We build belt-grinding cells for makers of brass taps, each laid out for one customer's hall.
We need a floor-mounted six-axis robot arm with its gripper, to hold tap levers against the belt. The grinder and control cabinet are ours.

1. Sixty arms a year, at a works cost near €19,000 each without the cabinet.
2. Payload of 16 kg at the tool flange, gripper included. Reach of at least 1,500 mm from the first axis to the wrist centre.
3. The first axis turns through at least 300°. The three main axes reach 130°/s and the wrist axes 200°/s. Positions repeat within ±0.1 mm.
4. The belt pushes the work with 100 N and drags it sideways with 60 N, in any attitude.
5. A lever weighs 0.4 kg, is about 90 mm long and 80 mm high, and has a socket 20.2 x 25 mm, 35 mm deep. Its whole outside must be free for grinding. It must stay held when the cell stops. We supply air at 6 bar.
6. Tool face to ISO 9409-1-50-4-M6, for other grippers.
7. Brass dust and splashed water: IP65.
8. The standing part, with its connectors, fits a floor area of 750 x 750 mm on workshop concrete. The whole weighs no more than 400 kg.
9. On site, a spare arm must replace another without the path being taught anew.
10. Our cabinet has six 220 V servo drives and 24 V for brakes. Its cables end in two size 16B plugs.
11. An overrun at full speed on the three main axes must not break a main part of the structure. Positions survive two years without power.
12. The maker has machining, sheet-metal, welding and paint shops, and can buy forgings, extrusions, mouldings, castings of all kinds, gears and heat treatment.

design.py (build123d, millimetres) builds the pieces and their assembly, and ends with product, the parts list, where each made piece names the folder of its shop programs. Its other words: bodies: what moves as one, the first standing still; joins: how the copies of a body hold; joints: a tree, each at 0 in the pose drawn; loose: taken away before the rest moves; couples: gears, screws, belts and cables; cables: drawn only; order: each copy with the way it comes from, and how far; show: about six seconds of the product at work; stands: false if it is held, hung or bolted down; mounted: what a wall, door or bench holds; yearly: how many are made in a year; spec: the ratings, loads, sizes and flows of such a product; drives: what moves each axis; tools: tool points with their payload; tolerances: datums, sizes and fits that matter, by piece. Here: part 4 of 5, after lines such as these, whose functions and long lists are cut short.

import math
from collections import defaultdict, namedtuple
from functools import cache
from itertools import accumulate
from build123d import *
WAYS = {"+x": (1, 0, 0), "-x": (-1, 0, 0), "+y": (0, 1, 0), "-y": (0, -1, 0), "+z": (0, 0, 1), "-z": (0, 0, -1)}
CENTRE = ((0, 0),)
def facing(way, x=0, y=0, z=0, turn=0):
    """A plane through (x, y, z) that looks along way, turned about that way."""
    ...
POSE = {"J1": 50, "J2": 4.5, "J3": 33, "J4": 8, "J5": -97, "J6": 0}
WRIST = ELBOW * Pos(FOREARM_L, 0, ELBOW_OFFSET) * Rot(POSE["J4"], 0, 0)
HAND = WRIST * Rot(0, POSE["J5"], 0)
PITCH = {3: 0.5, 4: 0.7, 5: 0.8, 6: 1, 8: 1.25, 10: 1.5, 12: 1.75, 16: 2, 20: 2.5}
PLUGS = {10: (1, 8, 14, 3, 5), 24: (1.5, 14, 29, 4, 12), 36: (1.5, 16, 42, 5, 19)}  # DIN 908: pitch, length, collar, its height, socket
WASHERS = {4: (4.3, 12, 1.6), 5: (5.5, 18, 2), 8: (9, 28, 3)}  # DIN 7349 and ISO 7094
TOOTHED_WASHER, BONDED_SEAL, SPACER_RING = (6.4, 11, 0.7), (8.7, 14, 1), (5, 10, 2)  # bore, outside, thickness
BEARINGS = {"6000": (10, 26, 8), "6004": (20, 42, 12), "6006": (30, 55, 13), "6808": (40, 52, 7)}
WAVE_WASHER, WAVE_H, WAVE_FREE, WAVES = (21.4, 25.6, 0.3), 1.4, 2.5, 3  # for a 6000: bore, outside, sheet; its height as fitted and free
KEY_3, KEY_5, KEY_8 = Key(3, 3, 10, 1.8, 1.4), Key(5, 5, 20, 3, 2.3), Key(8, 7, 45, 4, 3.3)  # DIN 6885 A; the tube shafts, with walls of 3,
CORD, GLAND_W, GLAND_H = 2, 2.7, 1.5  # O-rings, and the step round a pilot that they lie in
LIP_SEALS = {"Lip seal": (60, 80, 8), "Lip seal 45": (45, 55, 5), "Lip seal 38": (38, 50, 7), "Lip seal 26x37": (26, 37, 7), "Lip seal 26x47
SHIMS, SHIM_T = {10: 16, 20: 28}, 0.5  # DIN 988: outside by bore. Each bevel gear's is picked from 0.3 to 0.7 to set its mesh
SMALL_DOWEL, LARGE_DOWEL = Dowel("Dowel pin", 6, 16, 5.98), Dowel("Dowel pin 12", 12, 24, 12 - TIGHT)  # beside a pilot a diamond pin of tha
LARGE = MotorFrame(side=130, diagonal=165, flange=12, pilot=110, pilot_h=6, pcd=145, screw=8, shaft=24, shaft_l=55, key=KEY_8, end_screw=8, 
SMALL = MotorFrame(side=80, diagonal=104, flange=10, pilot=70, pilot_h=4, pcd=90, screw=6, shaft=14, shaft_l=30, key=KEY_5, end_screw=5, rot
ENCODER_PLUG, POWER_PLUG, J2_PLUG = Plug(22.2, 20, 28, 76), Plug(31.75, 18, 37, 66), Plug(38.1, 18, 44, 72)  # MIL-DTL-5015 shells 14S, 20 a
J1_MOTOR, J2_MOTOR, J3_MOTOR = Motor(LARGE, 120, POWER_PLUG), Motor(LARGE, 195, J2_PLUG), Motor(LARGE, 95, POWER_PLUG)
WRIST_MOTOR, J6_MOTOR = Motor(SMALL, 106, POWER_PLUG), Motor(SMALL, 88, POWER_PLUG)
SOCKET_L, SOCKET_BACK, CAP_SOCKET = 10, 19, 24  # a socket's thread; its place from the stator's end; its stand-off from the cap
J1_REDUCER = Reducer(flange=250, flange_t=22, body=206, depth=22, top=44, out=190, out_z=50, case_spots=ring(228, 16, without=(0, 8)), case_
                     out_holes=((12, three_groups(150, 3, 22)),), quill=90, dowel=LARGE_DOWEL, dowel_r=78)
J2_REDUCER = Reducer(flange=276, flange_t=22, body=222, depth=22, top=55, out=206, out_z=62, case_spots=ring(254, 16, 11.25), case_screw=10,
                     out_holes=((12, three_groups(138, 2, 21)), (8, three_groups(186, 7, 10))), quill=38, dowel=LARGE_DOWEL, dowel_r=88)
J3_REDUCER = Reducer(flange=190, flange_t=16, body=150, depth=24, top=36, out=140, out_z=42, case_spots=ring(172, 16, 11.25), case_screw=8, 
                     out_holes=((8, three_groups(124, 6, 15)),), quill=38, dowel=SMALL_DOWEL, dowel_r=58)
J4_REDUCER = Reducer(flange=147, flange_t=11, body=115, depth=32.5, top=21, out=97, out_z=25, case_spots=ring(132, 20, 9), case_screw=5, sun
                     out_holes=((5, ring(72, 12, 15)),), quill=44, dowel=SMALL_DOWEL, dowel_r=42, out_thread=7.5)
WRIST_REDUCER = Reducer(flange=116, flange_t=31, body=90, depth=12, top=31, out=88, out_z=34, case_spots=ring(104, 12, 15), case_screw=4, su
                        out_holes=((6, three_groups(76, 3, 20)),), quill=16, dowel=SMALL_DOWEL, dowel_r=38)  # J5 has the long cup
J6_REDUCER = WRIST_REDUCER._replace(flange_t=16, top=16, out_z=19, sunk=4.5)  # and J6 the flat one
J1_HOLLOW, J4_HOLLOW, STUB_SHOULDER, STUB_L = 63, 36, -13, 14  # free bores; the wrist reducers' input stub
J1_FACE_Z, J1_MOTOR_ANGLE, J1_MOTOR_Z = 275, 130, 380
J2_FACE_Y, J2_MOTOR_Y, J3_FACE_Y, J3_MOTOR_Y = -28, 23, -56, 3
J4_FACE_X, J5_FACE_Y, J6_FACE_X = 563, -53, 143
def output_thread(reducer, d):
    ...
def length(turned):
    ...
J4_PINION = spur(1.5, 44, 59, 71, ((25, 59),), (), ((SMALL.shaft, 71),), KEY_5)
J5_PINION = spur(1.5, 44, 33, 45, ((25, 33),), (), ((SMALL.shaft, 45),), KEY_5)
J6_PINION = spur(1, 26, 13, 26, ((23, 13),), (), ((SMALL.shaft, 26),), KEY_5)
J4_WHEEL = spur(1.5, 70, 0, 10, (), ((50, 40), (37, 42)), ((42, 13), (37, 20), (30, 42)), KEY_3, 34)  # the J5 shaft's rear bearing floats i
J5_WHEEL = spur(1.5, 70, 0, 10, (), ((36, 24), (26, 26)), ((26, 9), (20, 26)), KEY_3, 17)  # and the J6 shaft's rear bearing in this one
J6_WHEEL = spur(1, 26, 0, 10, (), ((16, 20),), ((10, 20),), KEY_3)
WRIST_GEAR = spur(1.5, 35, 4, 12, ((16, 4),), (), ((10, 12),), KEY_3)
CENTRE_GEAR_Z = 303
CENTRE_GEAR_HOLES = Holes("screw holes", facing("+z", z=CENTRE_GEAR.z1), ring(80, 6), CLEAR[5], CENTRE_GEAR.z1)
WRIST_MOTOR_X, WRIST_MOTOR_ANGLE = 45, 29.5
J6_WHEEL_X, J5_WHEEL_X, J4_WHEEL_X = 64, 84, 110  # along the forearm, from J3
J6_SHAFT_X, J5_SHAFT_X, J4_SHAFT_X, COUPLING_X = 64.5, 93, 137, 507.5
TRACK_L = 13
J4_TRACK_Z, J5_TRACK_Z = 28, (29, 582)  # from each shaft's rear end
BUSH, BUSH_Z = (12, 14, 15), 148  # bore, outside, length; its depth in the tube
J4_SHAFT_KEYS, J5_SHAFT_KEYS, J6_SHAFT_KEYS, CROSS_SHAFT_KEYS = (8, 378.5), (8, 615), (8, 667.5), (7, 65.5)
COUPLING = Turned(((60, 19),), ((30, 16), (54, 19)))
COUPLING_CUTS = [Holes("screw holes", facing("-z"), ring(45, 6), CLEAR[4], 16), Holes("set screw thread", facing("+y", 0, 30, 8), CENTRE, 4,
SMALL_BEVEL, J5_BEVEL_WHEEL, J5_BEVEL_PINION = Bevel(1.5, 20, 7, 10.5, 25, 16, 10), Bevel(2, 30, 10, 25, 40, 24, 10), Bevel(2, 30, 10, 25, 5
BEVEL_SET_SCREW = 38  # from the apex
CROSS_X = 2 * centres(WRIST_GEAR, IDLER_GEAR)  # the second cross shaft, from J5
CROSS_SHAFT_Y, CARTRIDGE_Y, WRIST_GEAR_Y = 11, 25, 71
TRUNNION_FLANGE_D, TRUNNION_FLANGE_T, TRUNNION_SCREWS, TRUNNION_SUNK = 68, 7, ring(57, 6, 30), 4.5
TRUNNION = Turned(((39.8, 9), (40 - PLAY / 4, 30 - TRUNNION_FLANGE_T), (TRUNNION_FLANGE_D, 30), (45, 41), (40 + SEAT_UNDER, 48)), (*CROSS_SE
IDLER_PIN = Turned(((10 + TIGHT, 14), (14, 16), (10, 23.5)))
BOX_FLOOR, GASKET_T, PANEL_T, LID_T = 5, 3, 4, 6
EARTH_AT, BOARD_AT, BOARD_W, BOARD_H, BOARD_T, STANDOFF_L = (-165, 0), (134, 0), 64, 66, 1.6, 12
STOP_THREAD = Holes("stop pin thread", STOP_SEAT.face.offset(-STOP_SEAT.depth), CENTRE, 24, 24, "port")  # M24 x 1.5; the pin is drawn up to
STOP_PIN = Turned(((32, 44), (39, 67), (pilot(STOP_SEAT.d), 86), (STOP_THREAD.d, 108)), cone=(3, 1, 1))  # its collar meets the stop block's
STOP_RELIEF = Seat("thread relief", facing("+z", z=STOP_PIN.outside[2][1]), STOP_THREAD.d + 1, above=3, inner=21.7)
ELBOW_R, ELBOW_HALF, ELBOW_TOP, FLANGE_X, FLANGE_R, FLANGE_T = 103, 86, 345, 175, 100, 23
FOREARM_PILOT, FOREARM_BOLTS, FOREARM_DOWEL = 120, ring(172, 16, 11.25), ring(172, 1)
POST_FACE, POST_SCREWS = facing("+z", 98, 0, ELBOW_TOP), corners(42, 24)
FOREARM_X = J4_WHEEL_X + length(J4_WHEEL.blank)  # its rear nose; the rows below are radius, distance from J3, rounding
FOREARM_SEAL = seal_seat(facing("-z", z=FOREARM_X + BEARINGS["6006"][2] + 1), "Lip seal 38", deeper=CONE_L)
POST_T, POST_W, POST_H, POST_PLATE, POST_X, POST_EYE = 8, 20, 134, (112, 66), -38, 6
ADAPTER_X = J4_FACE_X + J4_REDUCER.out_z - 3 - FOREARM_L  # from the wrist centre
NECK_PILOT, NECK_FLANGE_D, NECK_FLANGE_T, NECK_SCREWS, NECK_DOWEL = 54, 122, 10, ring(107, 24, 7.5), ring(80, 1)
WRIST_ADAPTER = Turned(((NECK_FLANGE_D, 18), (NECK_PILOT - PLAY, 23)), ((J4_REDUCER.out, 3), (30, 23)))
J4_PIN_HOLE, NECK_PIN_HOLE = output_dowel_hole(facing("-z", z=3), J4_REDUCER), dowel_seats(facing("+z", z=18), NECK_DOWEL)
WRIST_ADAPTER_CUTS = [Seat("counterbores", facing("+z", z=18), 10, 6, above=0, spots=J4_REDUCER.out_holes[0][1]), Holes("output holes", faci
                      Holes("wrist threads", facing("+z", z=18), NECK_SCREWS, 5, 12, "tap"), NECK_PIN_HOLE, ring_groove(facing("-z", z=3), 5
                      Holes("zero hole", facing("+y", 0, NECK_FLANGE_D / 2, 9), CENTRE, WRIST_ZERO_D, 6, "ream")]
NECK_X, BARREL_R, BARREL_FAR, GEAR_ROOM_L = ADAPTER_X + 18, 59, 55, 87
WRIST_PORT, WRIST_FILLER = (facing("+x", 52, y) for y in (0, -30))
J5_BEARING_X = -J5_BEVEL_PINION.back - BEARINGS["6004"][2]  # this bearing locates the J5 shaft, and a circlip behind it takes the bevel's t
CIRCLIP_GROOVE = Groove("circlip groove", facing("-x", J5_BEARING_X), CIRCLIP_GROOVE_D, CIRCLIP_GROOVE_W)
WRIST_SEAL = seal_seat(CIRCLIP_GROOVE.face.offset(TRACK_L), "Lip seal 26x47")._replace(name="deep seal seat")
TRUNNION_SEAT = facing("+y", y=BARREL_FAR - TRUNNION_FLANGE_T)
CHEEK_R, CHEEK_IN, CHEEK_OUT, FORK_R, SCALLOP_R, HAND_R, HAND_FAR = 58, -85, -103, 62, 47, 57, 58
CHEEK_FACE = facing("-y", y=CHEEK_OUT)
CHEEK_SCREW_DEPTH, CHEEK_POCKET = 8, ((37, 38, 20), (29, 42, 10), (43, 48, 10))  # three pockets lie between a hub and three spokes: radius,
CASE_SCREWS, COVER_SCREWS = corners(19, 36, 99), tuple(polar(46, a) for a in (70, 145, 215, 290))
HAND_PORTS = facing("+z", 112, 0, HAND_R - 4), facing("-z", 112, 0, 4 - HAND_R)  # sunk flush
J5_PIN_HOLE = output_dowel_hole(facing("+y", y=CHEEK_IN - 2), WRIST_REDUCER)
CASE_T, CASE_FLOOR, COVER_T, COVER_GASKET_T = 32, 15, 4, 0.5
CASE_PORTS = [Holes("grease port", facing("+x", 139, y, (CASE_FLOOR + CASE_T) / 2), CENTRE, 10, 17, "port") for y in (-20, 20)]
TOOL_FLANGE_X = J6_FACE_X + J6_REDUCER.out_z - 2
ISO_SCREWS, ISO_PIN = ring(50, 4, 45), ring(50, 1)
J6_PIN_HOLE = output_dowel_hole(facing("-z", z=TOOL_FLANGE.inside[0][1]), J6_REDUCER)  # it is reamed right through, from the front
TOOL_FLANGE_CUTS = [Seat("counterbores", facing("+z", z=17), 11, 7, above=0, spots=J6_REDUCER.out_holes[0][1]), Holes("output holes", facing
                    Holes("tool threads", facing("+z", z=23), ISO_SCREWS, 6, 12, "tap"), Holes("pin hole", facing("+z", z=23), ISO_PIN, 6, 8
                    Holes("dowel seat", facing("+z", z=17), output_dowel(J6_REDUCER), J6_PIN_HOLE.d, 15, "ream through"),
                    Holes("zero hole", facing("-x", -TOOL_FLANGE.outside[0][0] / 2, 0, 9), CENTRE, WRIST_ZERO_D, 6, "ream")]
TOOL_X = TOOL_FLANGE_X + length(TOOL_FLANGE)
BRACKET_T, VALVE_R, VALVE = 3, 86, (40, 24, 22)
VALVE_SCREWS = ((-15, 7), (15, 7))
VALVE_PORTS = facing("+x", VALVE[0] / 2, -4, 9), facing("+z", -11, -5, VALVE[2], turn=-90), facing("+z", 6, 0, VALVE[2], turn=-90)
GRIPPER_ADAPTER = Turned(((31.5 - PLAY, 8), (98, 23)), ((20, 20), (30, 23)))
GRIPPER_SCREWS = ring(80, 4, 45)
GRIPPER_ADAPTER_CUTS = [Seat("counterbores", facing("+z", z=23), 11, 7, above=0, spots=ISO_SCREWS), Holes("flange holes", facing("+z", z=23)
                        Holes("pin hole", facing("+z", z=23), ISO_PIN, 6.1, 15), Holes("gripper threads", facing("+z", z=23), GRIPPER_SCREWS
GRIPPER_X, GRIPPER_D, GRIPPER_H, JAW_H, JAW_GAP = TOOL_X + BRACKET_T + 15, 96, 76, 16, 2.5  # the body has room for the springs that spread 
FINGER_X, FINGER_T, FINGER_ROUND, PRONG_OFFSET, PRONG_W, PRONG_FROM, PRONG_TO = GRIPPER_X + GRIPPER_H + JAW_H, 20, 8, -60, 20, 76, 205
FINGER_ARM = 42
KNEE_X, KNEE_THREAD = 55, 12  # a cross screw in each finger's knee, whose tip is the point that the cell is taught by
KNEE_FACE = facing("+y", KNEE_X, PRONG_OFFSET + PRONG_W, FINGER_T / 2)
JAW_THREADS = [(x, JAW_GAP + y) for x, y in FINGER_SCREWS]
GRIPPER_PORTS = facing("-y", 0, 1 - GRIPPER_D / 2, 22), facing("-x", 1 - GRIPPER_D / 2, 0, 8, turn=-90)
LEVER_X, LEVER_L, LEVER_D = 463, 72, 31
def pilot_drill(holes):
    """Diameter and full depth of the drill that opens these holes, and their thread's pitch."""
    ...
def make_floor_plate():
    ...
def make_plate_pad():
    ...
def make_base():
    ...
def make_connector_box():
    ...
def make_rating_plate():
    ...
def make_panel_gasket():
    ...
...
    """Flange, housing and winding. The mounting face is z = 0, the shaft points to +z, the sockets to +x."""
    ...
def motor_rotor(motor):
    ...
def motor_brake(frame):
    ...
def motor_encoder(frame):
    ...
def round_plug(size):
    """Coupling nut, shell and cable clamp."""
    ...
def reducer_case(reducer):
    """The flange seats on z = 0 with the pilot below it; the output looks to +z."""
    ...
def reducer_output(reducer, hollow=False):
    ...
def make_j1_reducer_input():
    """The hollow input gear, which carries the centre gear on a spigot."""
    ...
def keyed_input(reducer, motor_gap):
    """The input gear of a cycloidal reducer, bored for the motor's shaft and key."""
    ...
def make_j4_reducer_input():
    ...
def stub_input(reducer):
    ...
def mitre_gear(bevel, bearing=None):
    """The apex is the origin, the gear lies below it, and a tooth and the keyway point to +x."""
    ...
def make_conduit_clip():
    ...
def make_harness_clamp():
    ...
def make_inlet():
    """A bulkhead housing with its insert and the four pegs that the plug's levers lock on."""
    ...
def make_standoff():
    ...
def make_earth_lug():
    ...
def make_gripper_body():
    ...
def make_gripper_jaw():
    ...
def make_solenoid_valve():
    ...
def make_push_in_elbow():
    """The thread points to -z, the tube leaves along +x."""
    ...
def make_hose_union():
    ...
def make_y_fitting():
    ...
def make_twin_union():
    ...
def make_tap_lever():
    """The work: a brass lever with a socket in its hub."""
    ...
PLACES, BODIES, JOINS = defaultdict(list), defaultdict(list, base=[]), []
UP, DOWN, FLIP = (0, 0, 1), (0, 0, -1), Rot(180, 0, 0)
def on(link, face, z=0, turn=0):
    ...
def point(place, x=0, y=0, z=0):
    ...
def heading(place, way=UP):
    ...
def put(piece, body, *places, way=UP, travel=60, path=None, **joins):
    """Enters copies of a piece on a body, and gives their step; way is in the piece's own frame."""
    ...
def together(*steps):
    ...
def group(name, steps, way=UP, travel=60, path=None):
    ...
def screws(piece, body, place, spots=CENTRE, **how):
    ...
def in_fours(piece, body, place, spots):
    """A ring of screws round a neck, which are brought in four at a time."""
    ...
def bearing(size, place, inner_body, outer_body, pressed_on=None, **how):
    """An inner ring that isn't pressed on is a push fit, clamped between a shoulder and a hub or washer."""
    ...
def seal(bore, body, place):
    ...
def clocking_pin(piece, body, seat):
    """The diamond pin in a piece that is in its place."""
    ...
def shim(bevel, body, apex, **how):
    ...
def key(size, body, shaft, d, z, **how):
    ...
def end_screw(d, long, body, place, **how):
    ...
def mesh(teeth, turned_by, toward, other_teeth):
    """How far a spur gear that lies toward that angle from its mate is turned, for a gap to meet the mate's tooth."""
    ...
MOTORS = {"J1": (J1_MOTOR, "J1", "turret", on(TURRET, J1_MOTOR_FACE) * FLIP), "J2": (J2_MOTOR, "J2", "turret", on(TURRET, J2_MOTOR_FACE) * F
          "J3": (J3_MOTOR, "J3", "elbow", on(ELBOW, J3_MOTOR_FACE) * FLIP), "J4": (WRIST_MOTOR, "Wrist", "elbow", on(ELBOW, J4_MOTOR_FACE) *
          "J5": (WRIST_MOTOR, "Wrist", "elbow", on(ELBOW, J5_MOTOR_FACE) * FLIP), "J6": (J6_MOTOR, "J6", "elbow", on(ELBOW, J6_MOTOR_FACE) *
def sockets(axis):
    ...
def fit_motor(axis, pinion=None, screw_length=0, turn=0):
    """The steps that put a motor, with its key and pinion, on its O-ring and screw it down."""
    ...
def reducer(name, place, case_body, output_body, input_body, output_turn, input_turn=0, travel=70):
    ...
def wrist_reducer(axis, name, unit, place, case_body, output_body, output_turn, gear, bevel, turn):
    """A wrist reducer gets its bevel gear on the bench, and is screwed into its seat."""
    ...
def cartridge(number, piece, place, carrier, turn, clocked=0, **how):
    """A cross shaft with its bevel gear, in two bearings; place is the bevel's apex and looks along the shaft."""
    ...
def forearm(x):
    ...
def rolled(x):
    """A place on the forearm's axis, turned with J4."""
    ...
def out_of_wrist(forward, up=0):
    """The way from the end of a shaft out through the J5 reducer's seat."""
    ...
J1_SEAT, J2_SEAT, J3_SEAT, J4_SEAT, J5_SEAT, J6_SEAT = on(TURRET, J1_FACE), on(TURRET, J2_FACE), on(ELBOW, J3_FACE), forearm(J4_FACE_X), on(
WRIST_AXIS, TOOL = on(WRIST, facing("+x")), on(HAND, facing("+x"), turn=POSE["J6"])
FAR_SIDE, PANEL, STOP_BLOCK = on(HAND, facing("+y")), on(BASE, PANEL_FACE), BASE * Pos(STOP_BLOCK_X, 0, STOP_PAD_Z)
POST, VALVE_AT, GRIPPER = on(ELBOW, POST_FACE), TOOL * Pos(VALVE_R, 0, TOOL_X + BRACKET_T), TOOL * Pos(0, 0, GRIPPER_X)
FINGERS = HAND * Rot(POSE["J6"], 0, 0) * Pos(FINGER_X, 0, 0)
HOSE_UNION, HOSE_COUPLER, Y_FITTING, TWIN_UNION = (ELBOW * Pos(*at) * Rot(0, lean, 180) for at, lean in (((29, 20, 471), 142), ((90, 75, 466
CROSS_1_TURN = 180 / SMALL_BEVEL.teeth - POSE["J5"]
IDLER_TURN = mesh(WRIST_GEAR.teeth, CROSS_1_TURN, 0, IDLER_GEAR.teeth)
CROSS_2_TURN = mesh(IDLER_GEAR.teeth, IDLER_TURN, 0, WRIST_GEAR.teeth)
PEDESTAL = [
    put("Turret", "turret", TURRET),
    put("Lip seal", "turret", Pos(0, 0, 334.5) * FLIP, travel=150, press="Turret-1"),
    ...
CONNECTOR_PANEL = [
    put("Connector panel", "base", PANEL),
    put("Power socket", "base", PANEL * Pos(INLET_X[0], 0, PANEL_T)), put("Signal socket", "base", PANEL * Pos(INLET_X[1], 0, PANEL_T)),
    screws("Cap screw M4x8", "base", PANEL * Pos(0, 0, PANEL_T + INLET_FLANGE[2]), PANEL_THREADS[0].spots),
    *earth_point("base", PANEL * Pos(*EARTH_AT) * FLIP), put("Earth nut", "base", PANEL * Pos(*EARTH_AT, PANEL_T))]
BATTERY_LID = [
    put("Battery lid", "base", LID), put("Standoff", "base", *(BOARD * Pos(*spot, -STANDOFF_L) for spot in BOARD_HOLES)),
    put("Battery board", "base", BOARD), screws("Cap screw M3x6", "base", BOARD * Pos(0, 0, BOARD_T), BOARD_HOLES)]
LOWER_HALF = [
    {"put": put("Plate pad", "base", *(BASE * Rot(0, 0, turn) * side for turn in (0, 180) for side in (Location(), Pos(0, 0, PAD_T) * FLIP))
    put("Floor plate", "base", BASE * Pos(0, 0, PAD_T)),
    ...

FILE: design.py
FOREARM = [
    put("Forearm tube", "elbow", forearm(0)),
    put("Lip seal 38", "elbow", on(forearm(0), FOREARM_SEAL.face, -FOREARM_SEAL.depth), press="Forearm tube-1"),
    bearing("6006", forearm(FOREARM_X), "J4 shaft", "elbow", press="Forearm tube-1", way=DOWN),
    seal(J4_REDUCER.body, "elbow", J4_SEAT),
    *group("J4 drive", [put("J4 shaft", "J4 shaft", rolled(J4_SHAFT_X)), put("J4 track ring", "J4 shaft", rolled(J4_SHAFT_X + J4_TRACK_Z + TRACK_L) * FLIP, press="J4 shaft-1"),
                        key(KEY_3, "J4 shaft", rolled(J4_SHAFT_X), 30, J4_SHAFT_KEYS[1]),
                        put("J4 coupling", "J4 shaft", rolled(COUPLING_X)), put("Set screw", "J4 shaft", on(rolled(COUPLING_X), COUPLING_CUTS[1].face, 8 - COUPLING_CUTS[1].depth), travel=20),
                        reducer("J4", J4_SEAT, "elbow", "wrist", "J4 shaft", POSE["J4"], POSE["J4"]),
                        screws("Cap screw M4x20", "J4 shaft", rolled(COUPLING_X) * FLIP, COUPLING_CUTS[0].spots)], heading(J4_SEAT), 450),
    screws("Painted screw M5x20", "elbow", J4_SEAT * Pos(0, 0, J4_REDUCER.flange_t), J4_REDUCER.case_spots),
    key(KEY_3, "J4 shaft", rolled(J4_SHAFT_X), 30, J4_SHAFT_KEYS[0]), put("J4 gear", "J4 shaft", rolled(J4_WHEEL_X), way=DOWN),
    put("Set screw", "J4 shaft", on(rolled(J4_WHEEL_X), facing("+y", z=J4_WHEEL.set_screw), J4_WHEEL.bore / 2 + 8), travel=20),
    put("Lip seal 26x37", "J4 shaft", rolled(J4_WHEEL_X + J4_WHEEL.blank.inside[1][1]) * FLIP, press="J4 gear-1"),
    *group("J5 tube", [put("J5 shaft", "J5 shaft", rolled(J5_SHAFT_X)), put("Shaft bush", "J5 shaft", rolled(J5_SHAFT_X + BUSH_Z), way=DOWN, travel=170, press="J5 shaft-1"),
                       put("J5 track ring", "J5 shaft", rolled(J5_SHAFT_X + J5_TRACK_Z[1]), press="J5 shaft-1")], heading(J4_SEAT), 500),
    # The rear ring doesn't pass the J4 shaft. It is pressed on in place, cone first through its seal, while the J5 shaft stands on its front end
    put("J5 track ring", "J5 shaft", rolled(J5_SHAFT_X + J5_TRACK_Z[0]), way=DOWN, press="J5 shaft-1"),
    bearing("6004", rolled(J4_WHEEL_X), "J5 shaft", "J4 shaft", way=DOWN),
    key(KEY_3, "J5 shaft", rolled(J5_SHAFT_X), 20, J5_SHAFT_KEYS[0]), put("J5 gear", "J5 shaft", rolled(J5_WHEEL_X), way=DOWN),
    put("Set screw", "J5 shaft", on(rolled(J5_WHEEL_X), facing("+y", z=J5_WHEEL.set_screw), J5_WHEEL.bore / 2 + 8), travel=20),
    bearing("6000", rolled(J5_WHEEL_X), "J6 shaft", "J5 shaft", way=DOWN),
    put("J6 shaft", "J6 shaft", rolled(J6_SHAFT_X), travel=660),
    key(KEY_3, "J6 shaft", rolled(J6_SHAFT_X), 10, J6_SHAFT_KEYS[0]), put("J6 gear", "J6 shaft", rolled(J6_WHEEL_X), way=DOWN),
    *end_screw(4, 10, "J6 shaft", rolled(J6_WHEEL_X) * FLIP)]

WRIST_BODY = [
    *group("wrist adapter", [put("Wrist adapter", "wrist", WRIST_AXIS * Pos(0, 0, ADAPTER_X)), seal(50, "wrist", WRIST_AXIS * Pos(0, 0, ADAPTER_X + WRIST_ADAPTER.inside[0][1]) * FLIP),
                             *(clocking_pin("Wrist adapter", "wrist", seat) for seat in (J4_PIN_HOLE, NECK_PIN_HOLE))], heading(WRIST_AXIS), 170),
    screws("Cap screw M5x16", "wrist", on(WRIST_AXIS * Pos(0, 0, ADAPTER_X), WRIST_ADAPTER_CUTS[0].face, -WRIST_ADAPTER_CUTS[0].depth), WRIST_ADAPTER_CUTS[0].spots),
    *group("wrist body", [put("Wrist body", "wrist", WRIST), bearing("6004", WRIST_AXIS * Pos(0, 0, J5_BEARING_X), "J5 shaft", "wrist", press="Wrist body-1", way=DOWN, travel=110),
                          put("Circlip", "wrist", on(WRIST, CIRCLIP_GROOVE.face), travel=100), put("Lip seal 26x47", "wrist", on(WRIST, WRIST_SEAL.face) * FLIP, way=DOWN, travel=100, press="Wrist body-1"),
                          seal(NECK_PILOT, "wrist", on(WRIST, facing("-x", NECK_X)))], heading(WRIST_AXIS), 150),
    *in_fours("Painted screw M5x20", "wrist", WRIST_AXIS * Pos(0, 0, NECK_X + NECK_FLANGE_T), NECK_SCREWS),
    shim(J5_BEVEL_PINION, "J5 shaft", WRIST_AXIS, path=out_of_wrist(41)),
    key(KEY_3, "J5 shaft", rolled(J5_SHAFT_X), 20, J5_SHAFT_KEYS[1], path=out_of_wrist(20, 3)),
    *group("J5 bevel pinion", [put("J5 bevel pinion", "J5 shaft", WRIST_AXIS),
                               bearing("6000", WRIST_AXIS * Pos(0, 0, -J5_BEVEL_PINION.front - BEARINGS["6000"][2]), "J6 shaft", "J5 shaft", press="J5 bevel pinion-1")], path=out_of_wrist(41)),
    put("Set screw", "J5 shaft", on(WRIST_AXIS, facing("+y", z=-BEVEL_SET_SCREW), J5_BEVEL_PINION.bore / 2 + 8), travel=9),
    shim(SMALL_BEVEL, "J6 shaft", WRIST_AXIS, travel=100),
    key(KEY_3, "J6 shaft", rolled(J6_SHAFT_X), 10, J6_SHAFT_KEYS[1], path=out_of_wrist(12, 3)),
    put("J6 bevel gear", "J6 shaft", WRIST_AXIS, travel=100),
    *end_screw(4, 10, "J6 shaft", WRIST_AXIS * Pos(0, 0, -SMALL_BEVEL.front)),
    put("Wrist plug", "wrist", on(WRIST, WRIST_PORT), travel=30), put("Grease plug", "wrist", on(WRIST, WRIST_FILLER), travel=20),
    seal(40, "wrist", on(WRIST, TRUNNION_SEAT)), *cartridge(1, "Trunnion", FAR_SIDE, "wrist", CROSS_1_TURN, -POSE["J5"]),
    screws("Cap screw M4x10", "wrist", on(WRIST, TRUNNION_SEAT, TRUNNION_FLANGE_T - TRUNNION_SUNK), TRUNNION_SCREWS),
    *wrist_reducer("J5", "Wrist", WRIST_REDUCER, J5_SEAT, "wrist", "hand", -POSE["J5"], "J5 bevel wheel", J5_BEVEL_WHEEL, 0)]

IDLER = FAR_SIDE * Pos(CROSS_X / 2, 0, WRIST_GEAR_Y + WRIST_GEAR.z0)
COVER = FAR_SIDE * Pos(0, 0, HAND_FAR + CASE_T + COVER_GASKET_T)

HAND_STEPS = [
    *group("tilting housing", [put("Tilting housing", "hand", HAND), clocking_pin("Tilting housing", "hand", J5_PIN_HOLE),
                               *cartridge(2, "Bearing cartridge", FAR_SIDE * Pos(CROSS_X, 0, 0), "hand", CROSS_2_TURN, press="Tilting housing-1"),
                               *wrist_reducer("J6", "J6", J6_REDUCER, J6_SEAT, "hand", "flange", POSE["J6"], "J6 bevel gear", SMALL_BEVEL, 180 / SMALL_BEVEL.teeth - CROSS_2_TURN)],
           path=[heading(HAND, (0, -10.5, 0)), heading(HAND, (150, 0, 0))]),
    screws("Painted screw M6x20", "hand", on(HAND, CHEEK_FACE, -CHEEK_SCREW_DEPTH), WRIST_REDUCER.out_holes[0][1]),
    *(put("Grease plug", "hand", on(HAND, face), travel=20) for face in HAND_PORTS),
    *group("gear case", [put("Gear case", "hand", FAR_SIDE * Pos(0, 0, HAND_FAR)), seal(50, "hand", FAR_SIDE * Pos(CROSS_X, 0, HAND_FAR) * FLIP),
                         put("Lip seal 45", "hand", FAR_SIDE * Pos(0, 0, HAND_FAR), press="Gear case-1", way=DOWN),
                         put("Grease plug", "hand", *(on(FAR_SIDE * Pos(0, 0, HAND_FAR), port.face) for port in CASE_PORTS), travel=20),
                         put("Idler pin", "hand", IDLER * Pos(0, 0, -IDLER_PIN.outside[1][1]), press="Gear case-1")], heading(FAR_SIDE), 40),
    bearing("6808", FAR_SIDE * Pos(0, 0, CARTRIDGE_Y + TRUNNION.outside[3][1]), "wrist", "hand", "Trunnion-1"),
    *group("idler", [put("Idler gear", "idler", IDLER * Pos(0, 0, -1) * Rot(0, 0, IDLER_TURN)), bearing("6000", IDLER, "hand", "idler", press="Idler gear-1")], heading(FAR_SIDE), 30),
    *end_screw(4, 10, "hand", IDLER * Pos(0, 0, BEARINGS["6000"][2])),
    *(step for number, x, turn in ((1, 0, CROSS_1_TURN), (2, CROSS_X, CROSS_2_TURN)) for step in (
        put("Wrist gear", f"cross shaft {number}", FAR_SIDE * Pos(x, 0, WRIST_GEAR_Y) * Rot(0, 0, turn)),
        *end_screw(4, 10, f"cross shaft {number}", FAR_SIDE * Pos(x, 0, WRIST_GEAR_Y + WRIST_GEAR.z1)))),
    put("Cover gasket", "hand", COVER * Pos(0, 0, -COVER_GASKET_T)), put("Gear cover", "hand", COVER),
    screws("Cap screw M5x45", "hand", COVER * Pos(0, 0, COVER_T), CASE_SCREWS),
    screws("Cap screw M5x16", "hand", COVER * Pos(0, 0, COVER_T), COVER_SCREWS),
    *group("tool flange", [put("Tool flange", "flange", TOOL * Pos(0, 0, TOOL_FLANGE_X)), clocking_pin("Tool flange", "flange", J6_PIN_HOLE),
                           put("Dowel pin", "flange", TOOL * Pos(*ISO_PIN[0], TOOL_X - 7), press="Tool flange-1")], heading(TOOL)),
    screws("Cap screw M6x20", "flange", on(TOOL * Pos(0, 0, TOOL_FLANGE_X), TOOL_FLANGE_CUTS[0].face, -TOOL_FLANGE_CUTS[0].depth), TOOL_FLANGE_CUTS[0].spots)]

WRIST_MOTORS = [
    *fit_motor("J6", J6_PINION, 16, 90 + mesh(J6_WHEEL.teeth, POSE["J4"], 180, J6_PINION.teeth)),
    *fit_motor("J4", J4_PINION, 60, mesh(J4_WHEEL.teeth, POSE["J4"], WRIST_MOTOR_ANGLE, J4_PINION.teeth)),
    *fit_motor("J5", J5_PINION, 35, mesh(J5_WHEEL.teeth, POSE["J4"], -WRIST_MOTOR_ANGLE, J5_PINION.teeth)),
    *(put(plug, MOTORS[axis][2], socket, travel=14) for axis in MOTORS for plug, socket in zip((f"{axis} power plug" if axis in ("J1", "J2") else "Power plug", "Encoder plug"), sockets(axis))),
    put("Placard", "turret", on(MOTORS["J1"][3], facing("-y", -2, -LARGE.side / 2, -98, turn=90)), travel=10, glue="J1 motor stator-1"),
    put("Placard", "turret", on(MOTORS["J2"][3], facing("-x", -LARGE.side / 2, 0, -175)), travel=10, glue="J2 motor stator-1"),
    put("Placard", "elbow", on(MOTORS["J4"][3], facing("+y", 0, SMALL.side / 2, -77, turn=90)), travel=10, glue="Wrist motor stator-1"),
    put("Hose post", "elbow", POST), screws("Cap screw M6x20", "elbow", POST * Pos(0, 0, POST_T), POST_SCREWS),
    put("Hose union", "elbow", HOSE_UNION, way=WAYS["+y"]), put("Hose coupler", "elbow", HOSE_COUPLER), put("Y fitting", "elbow", Y_FITTING, way=WAYS["+x"]), put("Twin union", "elbow", TWIN_UNION, way=WAYS["+x"])]

GRIPPER_STEPS = [
    put("Valve bracket", "flange", TOOL * Pos(0, 0, TOOL_X)),
    put("Gripper adapter", "flange", GRIPPER * Pos(0, 0, -length(GRIPPER_ADAPTER))),
    screws("Cap screw M6x20", "flange", GRIPPER * Pos(0, 0, -GRIPPER_ADAPTER_CUTS[0].depth), ISO_SCREWS),
    together(put("Gripper body", "flange", GRIPPER), put("Gripper jaw", "near jaw", GRIPPER * Pos(0, 0, GRIPPER_H)), put("Gripper jaw", "far jaw", GRIPPER * Pos(0, 0, GRIPPER_H) * Rot(0, 0, 180))),
    screws("Cap screw M5x40", "flange", GRIPPER * Pos(0, 0, 30), GRIPPER_SCREWS),
    *(put("Push-in elbow", "flange", on(GRIPPER, port), travel=8) for port in GRIPPER_PORTS),
    put("Solenoid valve", "flange", VALVE_AT), screws("Cap screw M3x25", "flange", VALVE_AT * Pos(0, 0, VALVE[2]), VALVE_SCREWS),
    *(put("Push-in elbow", "flange", on(VALVE_AT, port), travel=8) for port in VALVE_PORTS),
    *(step for name, body, way, side in (("Near finger", "near jaw", "-y", 1), ("Far finger", "far jaw", "+y", -1)) for step in (
        put(name, body, on(FINGERS, facing(way), JAW_GAP), way=WAYS["+x"]),
        screws("Cap screw M5x50", body, TOOL * Pos(0, 0, FINGER_X + FINGER_ARM), [(x, side * y) for x, y in JAW_THREADS]),
        screws("Cap screw M5x50", body, on(TOOL, facing("+x", KNEE_FACE.origin.Y, side * (JAW_GAP + FINGER_T / 2), FINGER_X + KNEE_X))))),
    put("Tap lever", "work", TOOL * Pos(PRONG_OFFSET, 0, LEVER_X))]

ORDER = [*LOWER_HALF, seal(FOREARM_PILOT, "elbow", forearm(FLANGE_X)), *group("forearm", FOREARM, heading(J4_SEAT), 130),
         *in_fours("Painted screw M10x40", "elbow", forearm(FLANGE_X + FLANGE_T), FOREARM_BOLTS), *WRIST_BODY, *HAND_STEPS, *WRIST_MOTORS, *GRIPPER_STEPS]


def copies(piece, shape):
    return [place * shape for place in PLACES[piece]]


if __name__ == "__main__":
    assembly = Compound(children=[
        *copies("Floor plate", make_floor_plate()),  # Floor plate
        *copies("Plate pad", make_plate_pad()),  # Plate pad
        *copies("Base", make_base()),  # Base
        *copies("Connector box", make_connector_box()),  # Connector box
        *copies("Rating plate", make_rating_plate()),  # Rating plate
        *copies("Cable grommet", make_cable_grommet()),  # Cable grommet
        *copies("Panel gasket", make_panel_gasket()),  # Panel gasket
        *copies("Connector panel", make_connector_panel()),  # Connector panel
        *copies("Lid gasket", make_lid_gasket()),  # Lid gasket
        *copies("Battery lid", make_battery_lid()),  # Battery lid
        *copies("Battery board", make_battery_board()),  # Battery board
        *copies("Cable sleeve", make_cable_sleeve()),  # Cable sleeve
        *copies("Sleeve liner", make_sleeve_liner()),  # Sleeve liner
        *copies("Stop block", make_stop_block()),  # Stop block
        *copies("Stop pin", make_stop_pin()),  # Stop pin
        *copies("Turret", make_turret()),  # Turret
        *copies("Centre gear", make_centre_gear()),  # Centre gear
        *copies("J1 pinion", make_j1_pinion()),  # J1 pinion
        *copies("Lower arm", make_lower_arm()),  # Lower arm
        *copies("J1 stop pad", make_j1_stop_pad()),  # J1 stop pad
        *copies("J2 stop pad", make_j2_stop_pad()),  # J2 stop pad
        *copies("Stop pad", make_stop_pad()),  # Stop pad
        *copies("Elbow housing", make_elbow_housing()),  # Elbow housing
        *copies("Forearm tube", make_forearm_tube()),  # Forearm tube
        *copies("J4 pinion", make_j4_pinion()),  # J4 pinion
        *copies("J4 gear", make_j4_gear()),  # J4 gear
        *copies("J5 pinion", make_j5_pinion()),  # J5 pinion
        *copies("J5 gear", make_j5_gear()),  # J5 gear
        *copies("J6 pinion", make_j6_pinion()),  # J6 pinion
        *copies("J6 gear", make_j6_gear()),  # J6 gear
        *copies("J4 shaft", make_j4_shaft()),  # J4 shaft
        *copies("J5 shaft", make_j5_shaft()),  # J5 shaft
        *copies("J6 shaft", make_j6_shaft()),  # J6 shaft
        *copies("J4 track ring", make_j4_track_ring()),  # J4 track ring
        *copies("J5 track ring", make_j5_track_ring()),  # J5 track ring
        *copies("J4 coupling", make_j4_coupling()),  # J4 coupling
        *copies("Hose post", make_hose_post()),  # Hose post
        *copies("Placard", make_placard()),  # Placard
        *copies("Wrist adapter", make_wrist_adapter()),  # Wrist adapter
        *copies("Wrist body", make_wrist_body()),  # Wrist body
        *copies("Tilting housing", make_tilting_housing()),  # Tilting housing
        *copies("Gear case", make_gear_case()),  # Gear case
        *copies("Cover gasket", make_cover_gasket()),  # Cover gasket
        *copies("Gear cover", make_gear_cover()),  # Gear cover
        *copies("Trunnion", make_trunnion()),  # Trunnion
        *copies("Bearing cartridge", make_bearing_cartridge()),  # Bearing cartridge
        *copies("Cross shaft", make_cross_shaft()),  # Cross shaft
        *copies("Wrist gear", make_wrist_gear()),  # Wrist gear
        *copies("Idler gear", make_idler_gear()),  # Idler gear
        *copies("Idler pin", make_idler_pin()),  # Idler pin
        *copies("Tool flange", make_tool_flange()),  # Tool flange
        *copies("Valve bracket", make_valve_bracket()),  # Valve bracket
        *copies("Gripper adapter", make_gripper_adapter()),  # Gripper adapter
        *copies("Near finger", make_near_finger()),  # Near finger
        *copies("Far finger", make_far_finger()),  # Far finger
        *copies("J1 motor stator", motor_stator(J1_MOTOR)),  # J1 motor stator
        *copies("J1 motor rotor", motor_rotor(J1_MOTOR)),  # J1 motor rotor
        *copies("J1 motor brake", motor_brake(J1_MOTOR.frame)),  # J1 motor brake
        *copies("J1 motor encoder", motor_encoder(J1_MOTOR.frame)),  # J1 motor encoder
        *copies("J2 motor stator", motor_stator(J2_MOTOR)),  # J2 motor stator
        *copies("J2 motor rotor", motor_rotor(J2_MOTOR)),  # J2 motor rotor
        *copies("J2 motor brake", motor_brake(J2_MOTOR.frame)),  # J2 motor brake
        *copies("J2 motor encoder", motor_encoder(J2_MOTOR.frame)),  # J2 motor encoder
        *copies("J3 motor stator", motor_stator(J3_MOTOR)),  # J3 motor stator
        *copies("J3 motor rotor", motor_rotor(J3_MOTOR)),  # J3 motor rotor
        *copies("J3 motor brake", motor_brake(J3_MOTOR.frame)),  # J3 motor brake
        *copies("J3 motor encoder", motor_encoder(J3_MOTOR.frame)),  # J3 motor encoder
        *copies("Wrist motor stator", motor_stator(WRIST_MOTOR)),  # Wrist motor stator
        *copies("Wrist motor rotor", motor_rotor(WRIST_MOTOR)),  # Wrist motor rotor
        *copies("Wrist motor brake", motor_brake(WRIST_MOTOR.frame)),  # Wrist motor brake
        *copies("Wrist motor encoder", motor_encoder(WRIST_MOTOR.frame)),  # Wrist motor encoder
        *copies("J6 motor stator", motor_stator(J6_MOTOR)),  # J6 motor stator
        *copies("J6 motor rotor", motor_rotor(J6_MOTOR)),  # J6 motor rotor
        *copies("J6 motor brake", motor_brake(J6_MOTOR.frame)),  # J6 motor brake
        *copies("J6 motor encoder", motor_encoder(J6_MOTOR.frame)),  # J6 motor encoder
        *copies("J1 reducer case", reducer_case(J1_REDUCER)),  # J1 reducer case
        *copies("J1 reducer output", reducer_output(J1_REDUCER, J1_HOLLOW)),  # J1 reducer output
        *copies("J1 reducer input", make_j1_reducer_input()),  # J1 reducer input
        *copies("J2 reducer case", reducer_case(J2_REDUCER)),  # J2 reducer case
        *copies("J2 reducer output", reducer_output(J2_REDUCER)),  # J2 reducer output
        *copies("J2 reducer input", keyed_input(J2_REDUCER, J2_MOTOR_Y - J2_FACE_Y)),  # J2 reducer input
        *copies("J3 reducer case", reducer_case(J3_REDUCER)),  # J3 reducer case
        *copies("J3 reducer output", reducer_output(J3_REDUCER)),  # J3 reducer output
        *copies("J3 reducer input", keyed_input(J3_REDUCER, J3_MOTOR_Y - J3_FACE_Y)),  # J3 reducer input
        *copies("J4 reducer case", reducer_case(J4_REDUCER)),  # J4 reducer case
        *copies("J4 reducer output", reducer_output(J4_REDUCER, J4_HOLLOW)),  # J4 reducer output
        *copies("J4 reducer input", make_j4_reducer_input()),  # J4 reducer input
        *copies("Wrist reducer case", reducer_case(WRIST_REDUCER)),  # Wrist reducer case
        *copies("Wrist reducer output", reducer_output(WRIST_REDUCER)),  # Wrist reducer output
        *copies("Wrist reducer input", stub_input(WRIST_REDUCER)),  # Wrist reducer input
        *copies("J6 reducer case", reducer_case(J6_REDUCER)),  # J6 reducer case
        *copies("J6 reducer output", reducer_output(J6_REDUCER)),  # J6 reducer output
        *copies("J6 reducer input", stub_input(J6_REDUCER)),  # J6 reducer input
        *copies("J5 bevel pinion", mitre_gear(J5_BEVEL_PINION, BEARINGS["6000"])),  # J5 bevel pinion
        *copies("J5 bevel wheel", mitre_gear(J5_BEVEL_WHEEL)),  # J5 bevel wheel
        *copies("J6 bevel gear", mitre_gear(SMALL_BEVEL)),  # J6 bevel gear
        *copies("Bearing 6000 inner ring", inner_ring("6000")),  # Bearing 6000 inner ring
        *copies("Bearing 6000 outer ring", outer_ring("6000")),  # Bearing 6000 outer ring
        *copies("Bearing 6004 inner ring", inner_ring("6004")),  # Bearing 6004 inner ring
        *copies("Bearing 6004 outer ring", outer_ring("6004")),  # Bearing 6004 outer ring
        *copies("Bearing 6006 inner ring", inner_ring("6006")),  # Bearing 6006 inner ring
        *copies("Bearing 6006 outer ring", outer_ring("6006")),  # Bearing 6006 outer ring
        *copies("Bearing 6808 inner ring", inner_ring("6808")),  # Bearing 6808 inner ring
        *copies("Bearing 6808 outer ring", outer_ring("6808")),  # Bearing 6808 outer ring
        *copies("Shim 10", tube(10, SHIMS[10], SHIM_T)),  # Shim 10
        *copies("Shim 20", tube(20, SHIMS[20], SHIM_T)),  # Shim 20
        *copies("Wave washer", make_wave_washer()),  # Wave washer
        *copies("Shaft bush", make_shaft_bush()),  # Shaft bush
        *copies("O-ring 40", o_ring(40)),  # O-ring 40
        *copies("O-ring 50", o_ring(50)),  # O-ring 50
        *copies("O-ring 54", o_ring(54)),  # O-ring 54
        *copies("O-ring 60", o_ring(60)),  # O-ring 60
        *copies("O-ring 70", o_ring(70)),  # O-ring 70
        *copies("O-ring 90", o_ring(90)),  # O-ring 90
        *copies("O-ring 110", o_ring(110)),  # O-ring 110
        *copies("O-ring 115", o_ring(115)),  # O-ring 115
        *copies("O-ring 120", o_ring(120)),  # O-ring 120
        *copies("O-ring 126", o_ring(126)),  # O-ring 126
        *copies("O-ring 150", o_ring(150)),  # O-ring 150
        *copies("O-ring 206", o_ring(206)),  # O-ring 206
        *copies("O-ring 222", o_ring(222)),  # O-ring 222
        *copies("Key 3", parallel_key(KEY_3)),  # Key 3
        *copies("Key 5", parallel_key(KEY_5)),  # Key 5
        *copies("Key 8", parallel_key(KEY_8)),  # Key 8
        *copies("Washer M4", tube(*WASHERS[4])),  # Washer M4
        *copies("Washer M5", tube(*WASHERS[5])),  # Washer M5
        *copies("Washer M8", tube(*WASHERS[8])),  # Washer M8
        *copies("J1 power plug", round_plug(POWER_PLUG)),  # J1 power plug
        *copies("J2 power plug", round_plug(J2_PLUG)),  # J2 power plug
        *copies("Power plug", round_plug(POWER_PLUG)),  # Power plug
        *copies("Encoder plug", round_plug(ENCODER_PLUG)),  # Encoder plug
        *copies("Spacer ring", tube(*SPACER_RING)),  # Spacer ring
        *copies("Bonded seal", tube(*BONDED_SEAL)),  # Bonded seal
        *copies("Toothed washer", tube(*TOOTHED_WASHER)),  # Toothed washer
        *copies("Hose coupler", make_hose_union()),  # Hose coupler
        *copies("Power socket", make_inlet()),  # Power socket
        *copies("Signal socket", make_inlet()),  # Signal socket
        *copies("Grease plug", screw_plug(10)),  # Grease plug
        *copies("Drain plug", screw_plug(24)),  # Drain plug
        *copies("Wrist plug", screw_plug(36)),  # Wrist plug
        *copies("Lip seal", lip_seal(*LIP_SEALS["Lip seal"])),  # Lip seal
        *copies("Lip seal 45", lip_seal(*LIP_SEALS["Lip seal 45"])),  # Lip seal 45
        *copies("Lip seal 38", lip_seal(*LIP_SEALS["Lip seal 38"])),  # Lip seal 38
        *copies("Lip seal 26x37", lip_seal(*LIP_SEALS["Lip seal 26x37"])),  # Lip seal 26x37
        *copies("Lip seal 26x47", lip_seal(*LIP_SEALS["Lip seal 26x47"])),  # Lip seal 26x47
        *copies("Harness clamp", make_harness_clamp()),  # Harness clamp
        *copies("Conduit clip", make_conduit_clip()),  # Conduit clip
        *copies("Standoff", make_standoff()),  # Standoff
        *copies("Earth lug", make_earth_lug()),  # Earth lug
        *copies("Gripper body", make_gripper_body()),  # Gripper body
        *copies("Gripper jaw", make_gripper_jaw()),  # Gripper jaw
        *copies("Solenoid valve", make_solenoid_valve()),  # Solenoid valve
        *copies("Push-in elbow", make_push_in_elbow()),  # Push-in elbow
        *copies("Hose union", make_hose_union()),  # Hose union
        *copies("Y fitting", make_y_fitting()),  # Y fitting
        *copies("Twin union", make_twin_union()),  # Twin union
        *copies("Circlip", make_circlip()),  # Circlip
        *copies("Earth nut", make_earth_nut()),  # Earth nut
        *copies("Tap lever", make_tap_lever()),  # Tap lever
        *copies("Dowel pin", dowel_pin(SMALL_DOWEL)),  # Dowel pin
        *copies("Dowel pin 12", dowel_pin(LARGE_DOWEL)),  # Dowel pin 12
        *copies("Diamond pin 6", diamond_pin(SMALL_DOWEL)),  # Diamond pin 6
        *copies("Diamond pin 12", diamond_pin(LARGE_DOWEL)),  # Diamond pin 12
        *copies("Floor anchor", make_floor_anchor()),  # Floor anchor
        *copies("Set screw", make_set_screw()),  # Set screw
        *copies("Cap screw M3x6", cap_screw(3, 6)),  # Cap screw M3x6
        *copies("Cap screw M3x25", cap_screw(3, 25)),  # Cap screw M3x25
        *copies("Cap screw M4x8", cap_screw(4, 8)),  # Cap screw M4x8
        *copies("Cap screw M4x10", cap_screw(4, 10)),  # Cap screw M4x10
        *copies("Cap screw M4x12", cap_screw(4, 12)),  # Cap screw M4x12
        *copies("Cap screw M4x20", cap_screw(4, 20)),  # Cap screw M4x20
        *copies("Cap screw M5x16", cap_screw(5, 16)),  # Cap screw M5x16
        *copies("Cap screw M5x25", cap_screw(5, 25)),  # Cap screw M5x25
        *copies("Cap screw M5x35", cap_screw(5, 35)),  # Cap screw M5x35
        *copies("Cap screw M5x40", cap_screw(5, 40)),  # Cap screw M5x40
        *copies("Cap screw M5x45", cap_screw(5, 45)),  # Cap screw M5x45
        *copies("Cap screw M5x50", cap_screw(5, 50)),  # Cap screw M5x50
        *copies("Cap screw M5x60", cap_screw(5, 60)),  # Cap screw M5x60
        *copies("Cap screw M6x16", cap_screw(6, 16)),  # Cap screw M6x16
        *copies("Cap screw M6x20", cap_screw(6, 20)),  # Cap screw M6x20
        *copies("Cap screw M8x16", cap_screw(8, 16)),  # Cap screw M8x16
        *copies("Cap screw M8x20", cap_screw(8, 20)),  # Cap screw M8x20
        *copies("Cap screw M8x25", cap_screw(8, 25)),  # Cap screw M8x25
        *copies("Cap screw M8x40", cap_screw(8, 40)),  # Cap screw M8x40
        *copies("Cap screw M16x50", cap_screw(16, 50)),  # Cap screw M16x50
        *copies("Painted screw M5x20", cap_screw(5, 20)),  # Painted screw M5x20
        *copies("Painted screw M6x20", cap_screw(6, 20)),  # Painted screw M6x20
        *copies("Painted screw M8x30", cap_screw(8, 30)),  # Painted screw M8x30
        *copies("Painted screw M10x40", cap_screw(10, 40)),  # Painted screw M10x40
        *copies("Painted screw M12x30", cap_screw(12, 30)),  # Painted screw M12x30
        *copies("Painted screw M12x40", cap_screw(12, 40)),  # Painted screw M12x40
    ])


# ================================================================ Pieces
YELLOW, AMBER = "#f9ab14 paint", "#e09a20 plastic"


def thread(d, face, depth, spots=CENTRE, male=False, pitch=None):
    return [{"male": male, "d": d, "pitch": pitch or PITCH[d], "from": point(face.location, *spot), "to": point(face.location, *spot, -depth)} for spot in spots]


def coupling(plug, face=facing("-z"), depth=SOCKET_L + 1, male=False):
    return thread(plug.thread, face, depth, male=male, pitch=round(25.4 / plug.per_inch, 2))


def bought(name, material, finish, grams, *threads):
    return {"bought": name, "material": material, "finish": finish, "grams": grams, **({"threads": sum(threads, [])} if threads else {})}


def motor_pieces(name, motor, label, grams):
    frame = motor.frame
    return {f"{name} motor stator": bought(label, "steel", "#1b1b1e paint", grams[0], coupling(motor.plug, power_socket(motor), -SOCKET_L, male=True)),
            f"{name} motor rotor": bought(label, "steel", "bright steel", grams[1], thread(frame.end_screw, facing("+z", z=frame.shaft_l), 17)),
            f"{name} motor brake": bought(label, "steel", "#1b1b1e paint", grams[2]),
            f"{name} motor encoder": bought(label, "aluminium", "#141416 paint", grams[3], coupling(ENCODER_PLUG, encoder_socket(frame), -SOCKET_L, male=True))}


def reducer_pieces(name, unit, label, finish, grams, *input_threads):
    return {f"{name} reducer case": bought(label, "alloy steel", finish, grams[0]),
            f"{name} reducer output": bought(label, "alloy steel", "grey steel", grams[1], *(thread(d, facing("+z", z=unit.out_z), output_thread(unit, d), spots) for d, spots in unit.out_holes)),
            f"{name} reducer input": bought(label, "alloy steel", "bright steel", grams[2], *input_threads)}


PIECES = {
    "Floor plate": {"folder": "floor_plate", "material": "mild steel S235", "finish": "#b9b4b0 paint"},
    "Plate pad": {"folder": "plate_pad", "material": "mild steel S235", "finish": "#b9b4b0 paint"},
    "Base": {"folder": "base", "material": "ductile iron", "finish": YELLOW},
    "Connector box": {"folder": "connector_box", "material": "aluminium A356", "finish": YELLOW},
    "Rating plate": {"folder": "rating_plate", "material": "stainless steel 304", "finish": "stainless steel"},
    "Cable grommet": {"folder": "cable_grommet", "material": "rubber NBR", "finish": "black rubber"},
    "Panel gasket": {"folder": "panel_gasket", "material": "foam", "finish": "black rubber"},
    "Connector panel": {"folder": "connector_panel", "material": "mild steel S235", "finish": YELLOW},
    "Lid gasket": {"folder": "lid_gasket", "material": "foam", "finish": "black rubber"},
    "Battery lid": {"folder": "battery_lid", "material": "aluminium 6061-T6", "finish": YELLOW},
    "Battery board": {"folder": "battery_board", "material": "FR4", "finish": "green"},
    "Cable sleeve": {"folder": "cable_sleeve", "material": "steel C45", "finish": "bright steel"},
    "Sleeve liner": {"folder": "sleeve_liner", "material": "acetal (POM)", "finish": "white plastic"},
    "Stop block": {"folder": "stop_block", "material": "mild steel S235", "finish": YELLOW},
    "Stop pin": {"folder": "stop_pin", "material": "alloy steel 42CrMo4", "finish": YELLOW,
                 "threads": thread(STOP_THREAD.d, facing("+z", z=length(STOP_PIN)), length(STOP_PIN) - STOP_RELIEF.face.origin.Z - STOP_RELIEF.above, male=True, pitch=pilot_drill(STOP_THREAD)[2])},
    "Turret": {"folder": "turret", "material": "ductile iron", "finish": YELLOW, "threads": thread(STOP_THREAD.d, STOP_THREAD.face, STOP_THREAD.depth, pitch=pilot_drill(STOP_THREAD)[2])},
    "Centre gear": {"folder": "centre_gear", "material": "case-hardening steel 16MnCr5", "finish": "bright steel"},
    "J1 pinion": {"folder": "j1_pinion", "material": "case-hardening steel 16MnCr5", "finish": "bright steel"},
    "Lower arm": {"folder": "lower_arm", "material": "ductile iron", "finish": YELLOW},
    "J1 stop pad": {"folder": "j1_stop_pad", "material": "TPU", "finish": "black rubber"},
    "J2 stop pad": {"folder": "j2_stop_pad", "material": "TPU", "finish": AMBER},
    "Stop pad": {"folder": "stop_pad", "material": "TPU", "finish": AMBER},
    "Elbow housing": {"folder": "elbow_housing", "material": "aluminium A356", "finish": YELLOW},
    "Forearm tube": {"folder": "forearm_tube", "material": "aluminium A356", "finish": YELLOW},
    "J4 pinion": {"folder": "j4_pinion", "material": "case-hardening steel 16MnCr5", "finish": "bright steel"},
    "J4 gear": {"folder": "j4_gear", "material": "case-hardening steel 16MnCr5", "finish": "bright steel"},
    "J5 pinion": {"folder": "j5_pinion", "material": "case-hardening steel 16MnCr5", "finish": "bright steel"},
    "J5 gear": {"folder": "j5_gear", "material": "case-hardening steel 16MnCr5", "finish": "bright steel"},
    "J6 pinion": {"folder": "j6_pinion", "material": "case-hardening steel 16MnCr5", "finish": "bright steel"},
    "J6 gear": {"folder": "j6_gear", "material": "case-hardening steel 16MnCr5", "finish": "bright steel"},
    "J4 shaft": {"folder": "j4_shaft", "material": "alloy steel 42CrMo4", "finish": "bright steel"},
    "J5 shaft": {"folder": "j5_shaft", "material": "alloy steel 42CrMo4", "finish": "bright steel"},
    "J6 shaft": {"folder": "j6_shaft", "material": "hardened shaft steel", "finish": "bright steel"},
    "J4 track ring": {"folder": "j4_track_ring", "material": "bearing steel 100Cr6", "finish": "bright steel"},
    "J5 track ring": {"folder": "j5_track_ring", "material": "bearing steel 100Cr6", "finish": "bright steel"},

    "J4 coupling": {"folder": "j4_coupling", "material": "steel C45", "finish": "blackened steel"},
    "Hose post": {"folder": "hose_post", "material": "mild steel S235", "finish": "black paint"},
    "Placard": {"folder": "placard", "material": "acrylic", "finish": "white plastic"},
    "Wrist adapter": {"folder": "wrist_adapter", "material": "aluminium 6061-T6", "finish": YELLOW},
    "Wrist body": {"folder": "wrist_body", "material": "aluminium A356", "finish": YELLOW},
    "Tilting housing": {"folder": "tilting_housing", "material": "aluminium A356", "finish": YELLOW},
    "Gear case": {"folder": "gear_case", "material": "aluminium 6061-T6", "finish": YELLOW},
    "Cover gasket": {"folder": "cover_gasket", "material": "card", "finish": "grey"},
    "Gear cover": {"folder": "gear_cover", "material": "aluminium 6061-T6", "finish": YELLOW},
    "Trunnion": {"folder": "trunnion", "material": "steel C45", "finish": "bright steel"},
    "Bearing cartridge": {"folder": "bearing_cartridge", "material": "steel C45", "finish": "bright steel"},
    "Cross shaft": {"folder": "cross_shaft", "material": "alloy steel 42CrMo4", "finish": "bright steel"},
    "Wrist gear": {"folder": "wrist_gear", "material": "case-hardening steel 16MnCr5", "finish": "bright steel"},
    "Idler gear": {"folder": "idler_gear", "material": "case-hardening steel 16MnCr5", "finish": "bright steel"},
    "Idler pin": {"folder": "idler_pin", "material": "alloy steel 42CrMo4", "finish": "bright steel"},
    "Tool flange": {"folder": "tool_flange", "material": "alloy steel 42CrMo4", "finish": "nickel steel"},
    "Valve bracket": {"folder": "valve_bracket", "material": "stainless steel 304", "finish": "stainless steel"},
    "Gripper adapter": {"folder": "gripper_adapter", "material": "aluminium 6061-T6", "finish": "black anodised aluminium"},
    "Near finger": {"folder": "near_finger", "material": "alloy steel 42CrMo4", "finish": "blackened steel"},
    "Far finger": {"folder": "far_finger", "material": "alloy steel 42CrMo4", "finish": "blackened steel"},
    **motor_pieces("J1", J1_MOTOR, "AC servo motor 130 mm, 220 V, 1.5 kW, 7.16 N m, 3000 rpm top, with brake 8.5 N m, encoder, thermal protector and oil seal", (4700, 2100, 1500, 200)),
    **motor_pieces("J2", J2_MOTOR, "AC servo motor 130 mm, 220 V, 3 kW, 14.3 N m, 3000 rpm top, with brake 15 N m, encoder, thermal protector and oil seal", (7900, 3600, 1700, 200)),
    **motor_pieces("J3", J3_MOTOR, "AC servo motor 130 mm, 220 V, 1 kW, 4.78 N m, 3000 rpm top, with brake 8.5 N m, encoder, thermal protector and oil seal", (3600, 1600, 1500, 200)),
    **motor_pieces("Wrist", WRIST_MOTOR, "AC servo motor 80 mm, 220 V, 400 W, 1.27 N m, 3000 rpm, with brake 1.3 N m, encoder, thermal protector and oil seal", (1400, 600, 550, 150)),
    **motor_pieces("J6", J6_MOTOR, "AC servo motor 80 mm, 220 V, 300 W, 0.95 N m, 3000 rpm, with brake 1.3 N m, encoder, thermal protector and oil seal", (1150, 500, 550, 150)),
    **reducer_pieces("J1", J1_REDUCER, "cycloidal reducer, hollow, frame 100C, 36.75 to 1, 980 N m, with angular contact main bearings", "grey steel", (7000, 9500, 2500),
                     thread(5, facing("-z", z=J1_FACE_Z - CENTRE_GEAR_Z), 14, CENTRE_GEAR_HOLES.spots)),
    **reducer_pieces("J2", J2_REDUCER, "cycloidal reducer, frame 160E, 121 to 1, 1570 N m, with angular contact main bearings", YELLOW, (8500, 14500, 700)),
    **reducer_pieces("J3", J3_REDUCER, "cycloidal reducer, frame 40E, 121 to 1, 412 N m, with angular contact main bearings", YELLOW, (3400, 5400, 500)),
    **reducer_pieces("J4", J4_REDUCER, "strain wave reducer, size 32, hollow shaft, 50 to 1, 76 N m, with crossed roller bearing", YELLOW, (2900, 900, 350),
                     thread(4, facing("-z", z=COUPLING_X + COUPLING.inside[0][1] - J4_FACE_X), 4.5, COUPLING_CUTS[0].spots)),
    **reducer_pieces("Wrist", WRIST_REDUCER, "strain wave reducer, size 25, high-torque cup unit, 50 to 1, 51 N m, with crossed roller bearing and an input shaft on two ball bearings", "bright steel", (1050, 650, 90),
                     thread(4, facing("-z", z=STUB_SHOULDER - STUB_L), 10)),
    **reducer_pieces("J6", J6_REDUCER, "strain wave reducer, size 25, flat unit, 80 to 1, 44 N m, with crossed roller bearing and an input shaft on two ball bearings", "bright steel", (850, 520, 55),
                     thread(4, facing("-z", z=STUB_SHOULDER - STUB_L), 10)),
    "J5 bevel pinion": bought("mitre gear, module 2, 30 teeth, hardened and ground, finished to order: bore 20 with a 3 mm keyway, M4 set screw thread and a 26 M7 x 8 bearing seat", "alloy steel", "grey steel", 205,
                              thread(4, facing("+y", 0, J5_BEVEL_PINION.hub / 2, -BEVEL_SET_SCREW), 7.5)),
    "J5 bevel wheel": bought("mitre gear, module 2, 30 teeth, hardened and ground, bore 10 with a 3 mm keyway", "alloy steel", "grey steel", 175),
    "J6 bevel gear": bought("mitre gear, module 1.5, 20 teeth, hardened and ground, bore 10 with a 3 mm keyway", "alloy steel", "grey steel", 32),
    **{f"Bearing {size} {part} ring": bought("deep groove ball bearing {}-2RS C3, {} x {} x {}".format(size, *BEARINGS[size]), "bearing steel", "bright steel", grams)
       for size, part, grams in (("6000", "inner", 6), ("6000", "outer", 13), ("6004", "inner", 23), ("6004", "outer", 46), ("6006", "inner", 40), ("6006", "outer", 76), ("6808", "inner", 12), ("6808", "outer", 21))},
    **{name: {"bought": f"ORING {name.split()[1]}x{CORD}", "material": "rubber NBR"} for name in PLACES if name.startswith("O-ring")},
    **{f"Key {k.width}": bought(f"parallel key DIN6885 A {k.width} x {k.height} x {k.length}, steel C45", "steel C45", "bright steel", grams) for k, grams in ((KEY_3, 0.7), (KEY_5, 3.7), (KEY_8, 19))},
    **{f"Washer M{d}": bought("large washer M{}, {} x {} x {}".format(d, *WASHERS[d]), "steel", "zinc steel", grams) for d, grams in ((4, 0.8), (5, 3.6), (8, 13))},
    **{f"Shim {bore}": bought(f"shim ring DIN988 {bore} x {outside} x {SHIM_T}", "steel", "bright steel", bore / 18) for bore, outside in SHIMS.items()},
    "J1 power plug": bought("circular plug MS3106 20-22, keyed, 500 V, 3 poles of 46 A and 3 of 13 A", "aluminium", "#454a2e paint", 85, coupling(POWER_PLUG)),
    "J2 power plug": bought("circular plug MS3106 24-10, keyed, 7 poles, 500 V 46 A", "aluminium", "#454a2e paint", 130, coupling(J2_PLUG)),
    "Power plug": bought("circular plug MS3106 20-15, keyed, 7 poles, 500 V 23 A", "aluminium", "#454a2e paint", 75, coupling(POWER_PLUG)),
    "Encoder plug": bought("circular plug MS3106 14S-A7, keyed, 7 poles", "aluminium", "#33382a paint", 45, coupling(ENCODER_PLUG)),
    "Power socket": bought("heavy duty connector, bulkhead housing 16B with flange gasket, four clip-in modules, 9 poles of 40 A, 24 of 10 A and earth, 250 V", "aluminium", "grey paint", 240),
    "Signal socket": bought("heavy duty connector, bulkhead housing 16B with flange gasket, four clip-in modules of 17 poles, 160 V 10 A", "aluminium", "grey paint", 210),
    **{name: bought(f"screw plug DIN908 M{d}x{PLUGS[d][0]} with bonded seal", "mild steel S235", YELLOW, grams, thread(d, facing("+z"), PLUGS[d][1], male=True, pitch=PLUGS[d][0]))
       for name, d, grams in (("Grease plug", 10, 7), ("Drain plug", 24, 60), ("Wrist plug", 36, 150))},
    **{name: bought("rotary shaft seal {} x {} x {}, with dust lip, nbr".format(*sizes), "rubber", "black rubber", grams) for (name, sizes), grams in zip(LIP_SEALS.items(), (39, 8, 12, 8, 16))},
    "Harness clamp": bought("hinged cable clamp, 56 mm, with steel toggle latch and screw sleeve", "PA6", "#2a2a2e plastic", 26),
    "Conduit clip": bought("conduit holder with strap and steel screw sleeve for 40 mm conduit", "PA6", "#2a2a2e plastic", 18),
    "Standoff": bought("male-female hexagon standoff M3 x 12 + 6, thread lock", "brass", "brass", 2, thread(3, facing("+z", z=STANDOFF_L), 7), thread(3, facing("+z"), LID_T, male=True)),
    "Spacer ring": bought("spacer ring {} x {} x {}".format(*SPACER_RING), "steel", "zinc steel", 0.9),
    "Bonded seal": bought("bonded seal M8, {} x {} x {}, nitrile".format(*BONDED_SEAL), "steel", "zinc steel", 0.55),
    "Circlip": {**bought("bore circlip DIN 472 42 x 1.75, groove 44.5 x 1.85", "spring steel", "blackened steel", 5.4), "flexible": True},
    "Wave washer": {**bought("wave spring washer for bearing 6000, {1} x {0} x {2}, free height {3}, 40 N".format(*WAVE_WASHER, WAVE_FREE), "spring steel", "bright steel", 0.37), "flexible": True},
    "Shaft bush": bought("plain bush {} x {} x {}, sintered bronze SINT-A50, oil-soaked".format(*BUSH), "sintered bronze", "bronze", 4),
    "Earth nut": {"bought": "ISO4032 M6"},
    "Toothed washer": bought("toothed lock washer DIN6797 A 6.4", "spring steel", "zinc steel", 0.3),
    "Earth lug": bought("ring terminal M6, 6 mm2", "copper", "tin", 2),
    "Gripper body": bought("pneumatic parallel gripper, round body, jaws on hardened roller guides, air cylinder bore 50, 6 bar, with springs that spread the jaws without air, at least 100 N a jaw", "aluminium", "#17181a paint", 1300, *(thread(5, port, 6) for port in GRIPPER_PORTS)),
    "Gripper jaw": bought("pneumatic parallel gripper, round body, jaws on hardened roller guides, air cylinder bore 50, 6 bar, with springs that spread the jaws without air, at least 100 N a jaw", "alloy steel", "blackened steel", 210,
                          thread(5, facing("+z", z=JAW_H), 11, JAW_THREADS)),
    "Solenoid valve": bought("solenoid valve 5/2 with spring return, M5 ports, 24 V 1 W", "aluminium", "white plastic", 55, *(thread(5, port, 6) for port in VALVE_PORTS)),
    "Push-in elbow": bought("push-in elbow M5 for 6 mm tube", "PBT", "white plastic", 5, thread(5, facing("+z"), 4, male=True)),
    "Hose union": bought("straight push-in union for 8 mm tube", "PBT", "white plastic", 7),
    "Hose coupler": bought("quick coupler for 8 mm hose", "brass", "nickel", 40),
    "Y fitting": bought("push-in Y fitting, from 8 to twice 6 mm tube", "PBT", "#23283a plastic", 8),
    "Twin union": bought("twin push-in union for 6 and 8 mm tube", "PBT", "#23283a plastic", 8),
    "Tap lever": {**bought("cast brass tap lever, the work being ground", "brass", "#e2d29a brass", 380), "prop": True},
    "Dowel pin": {"bought": "ISO2338 6x16"},
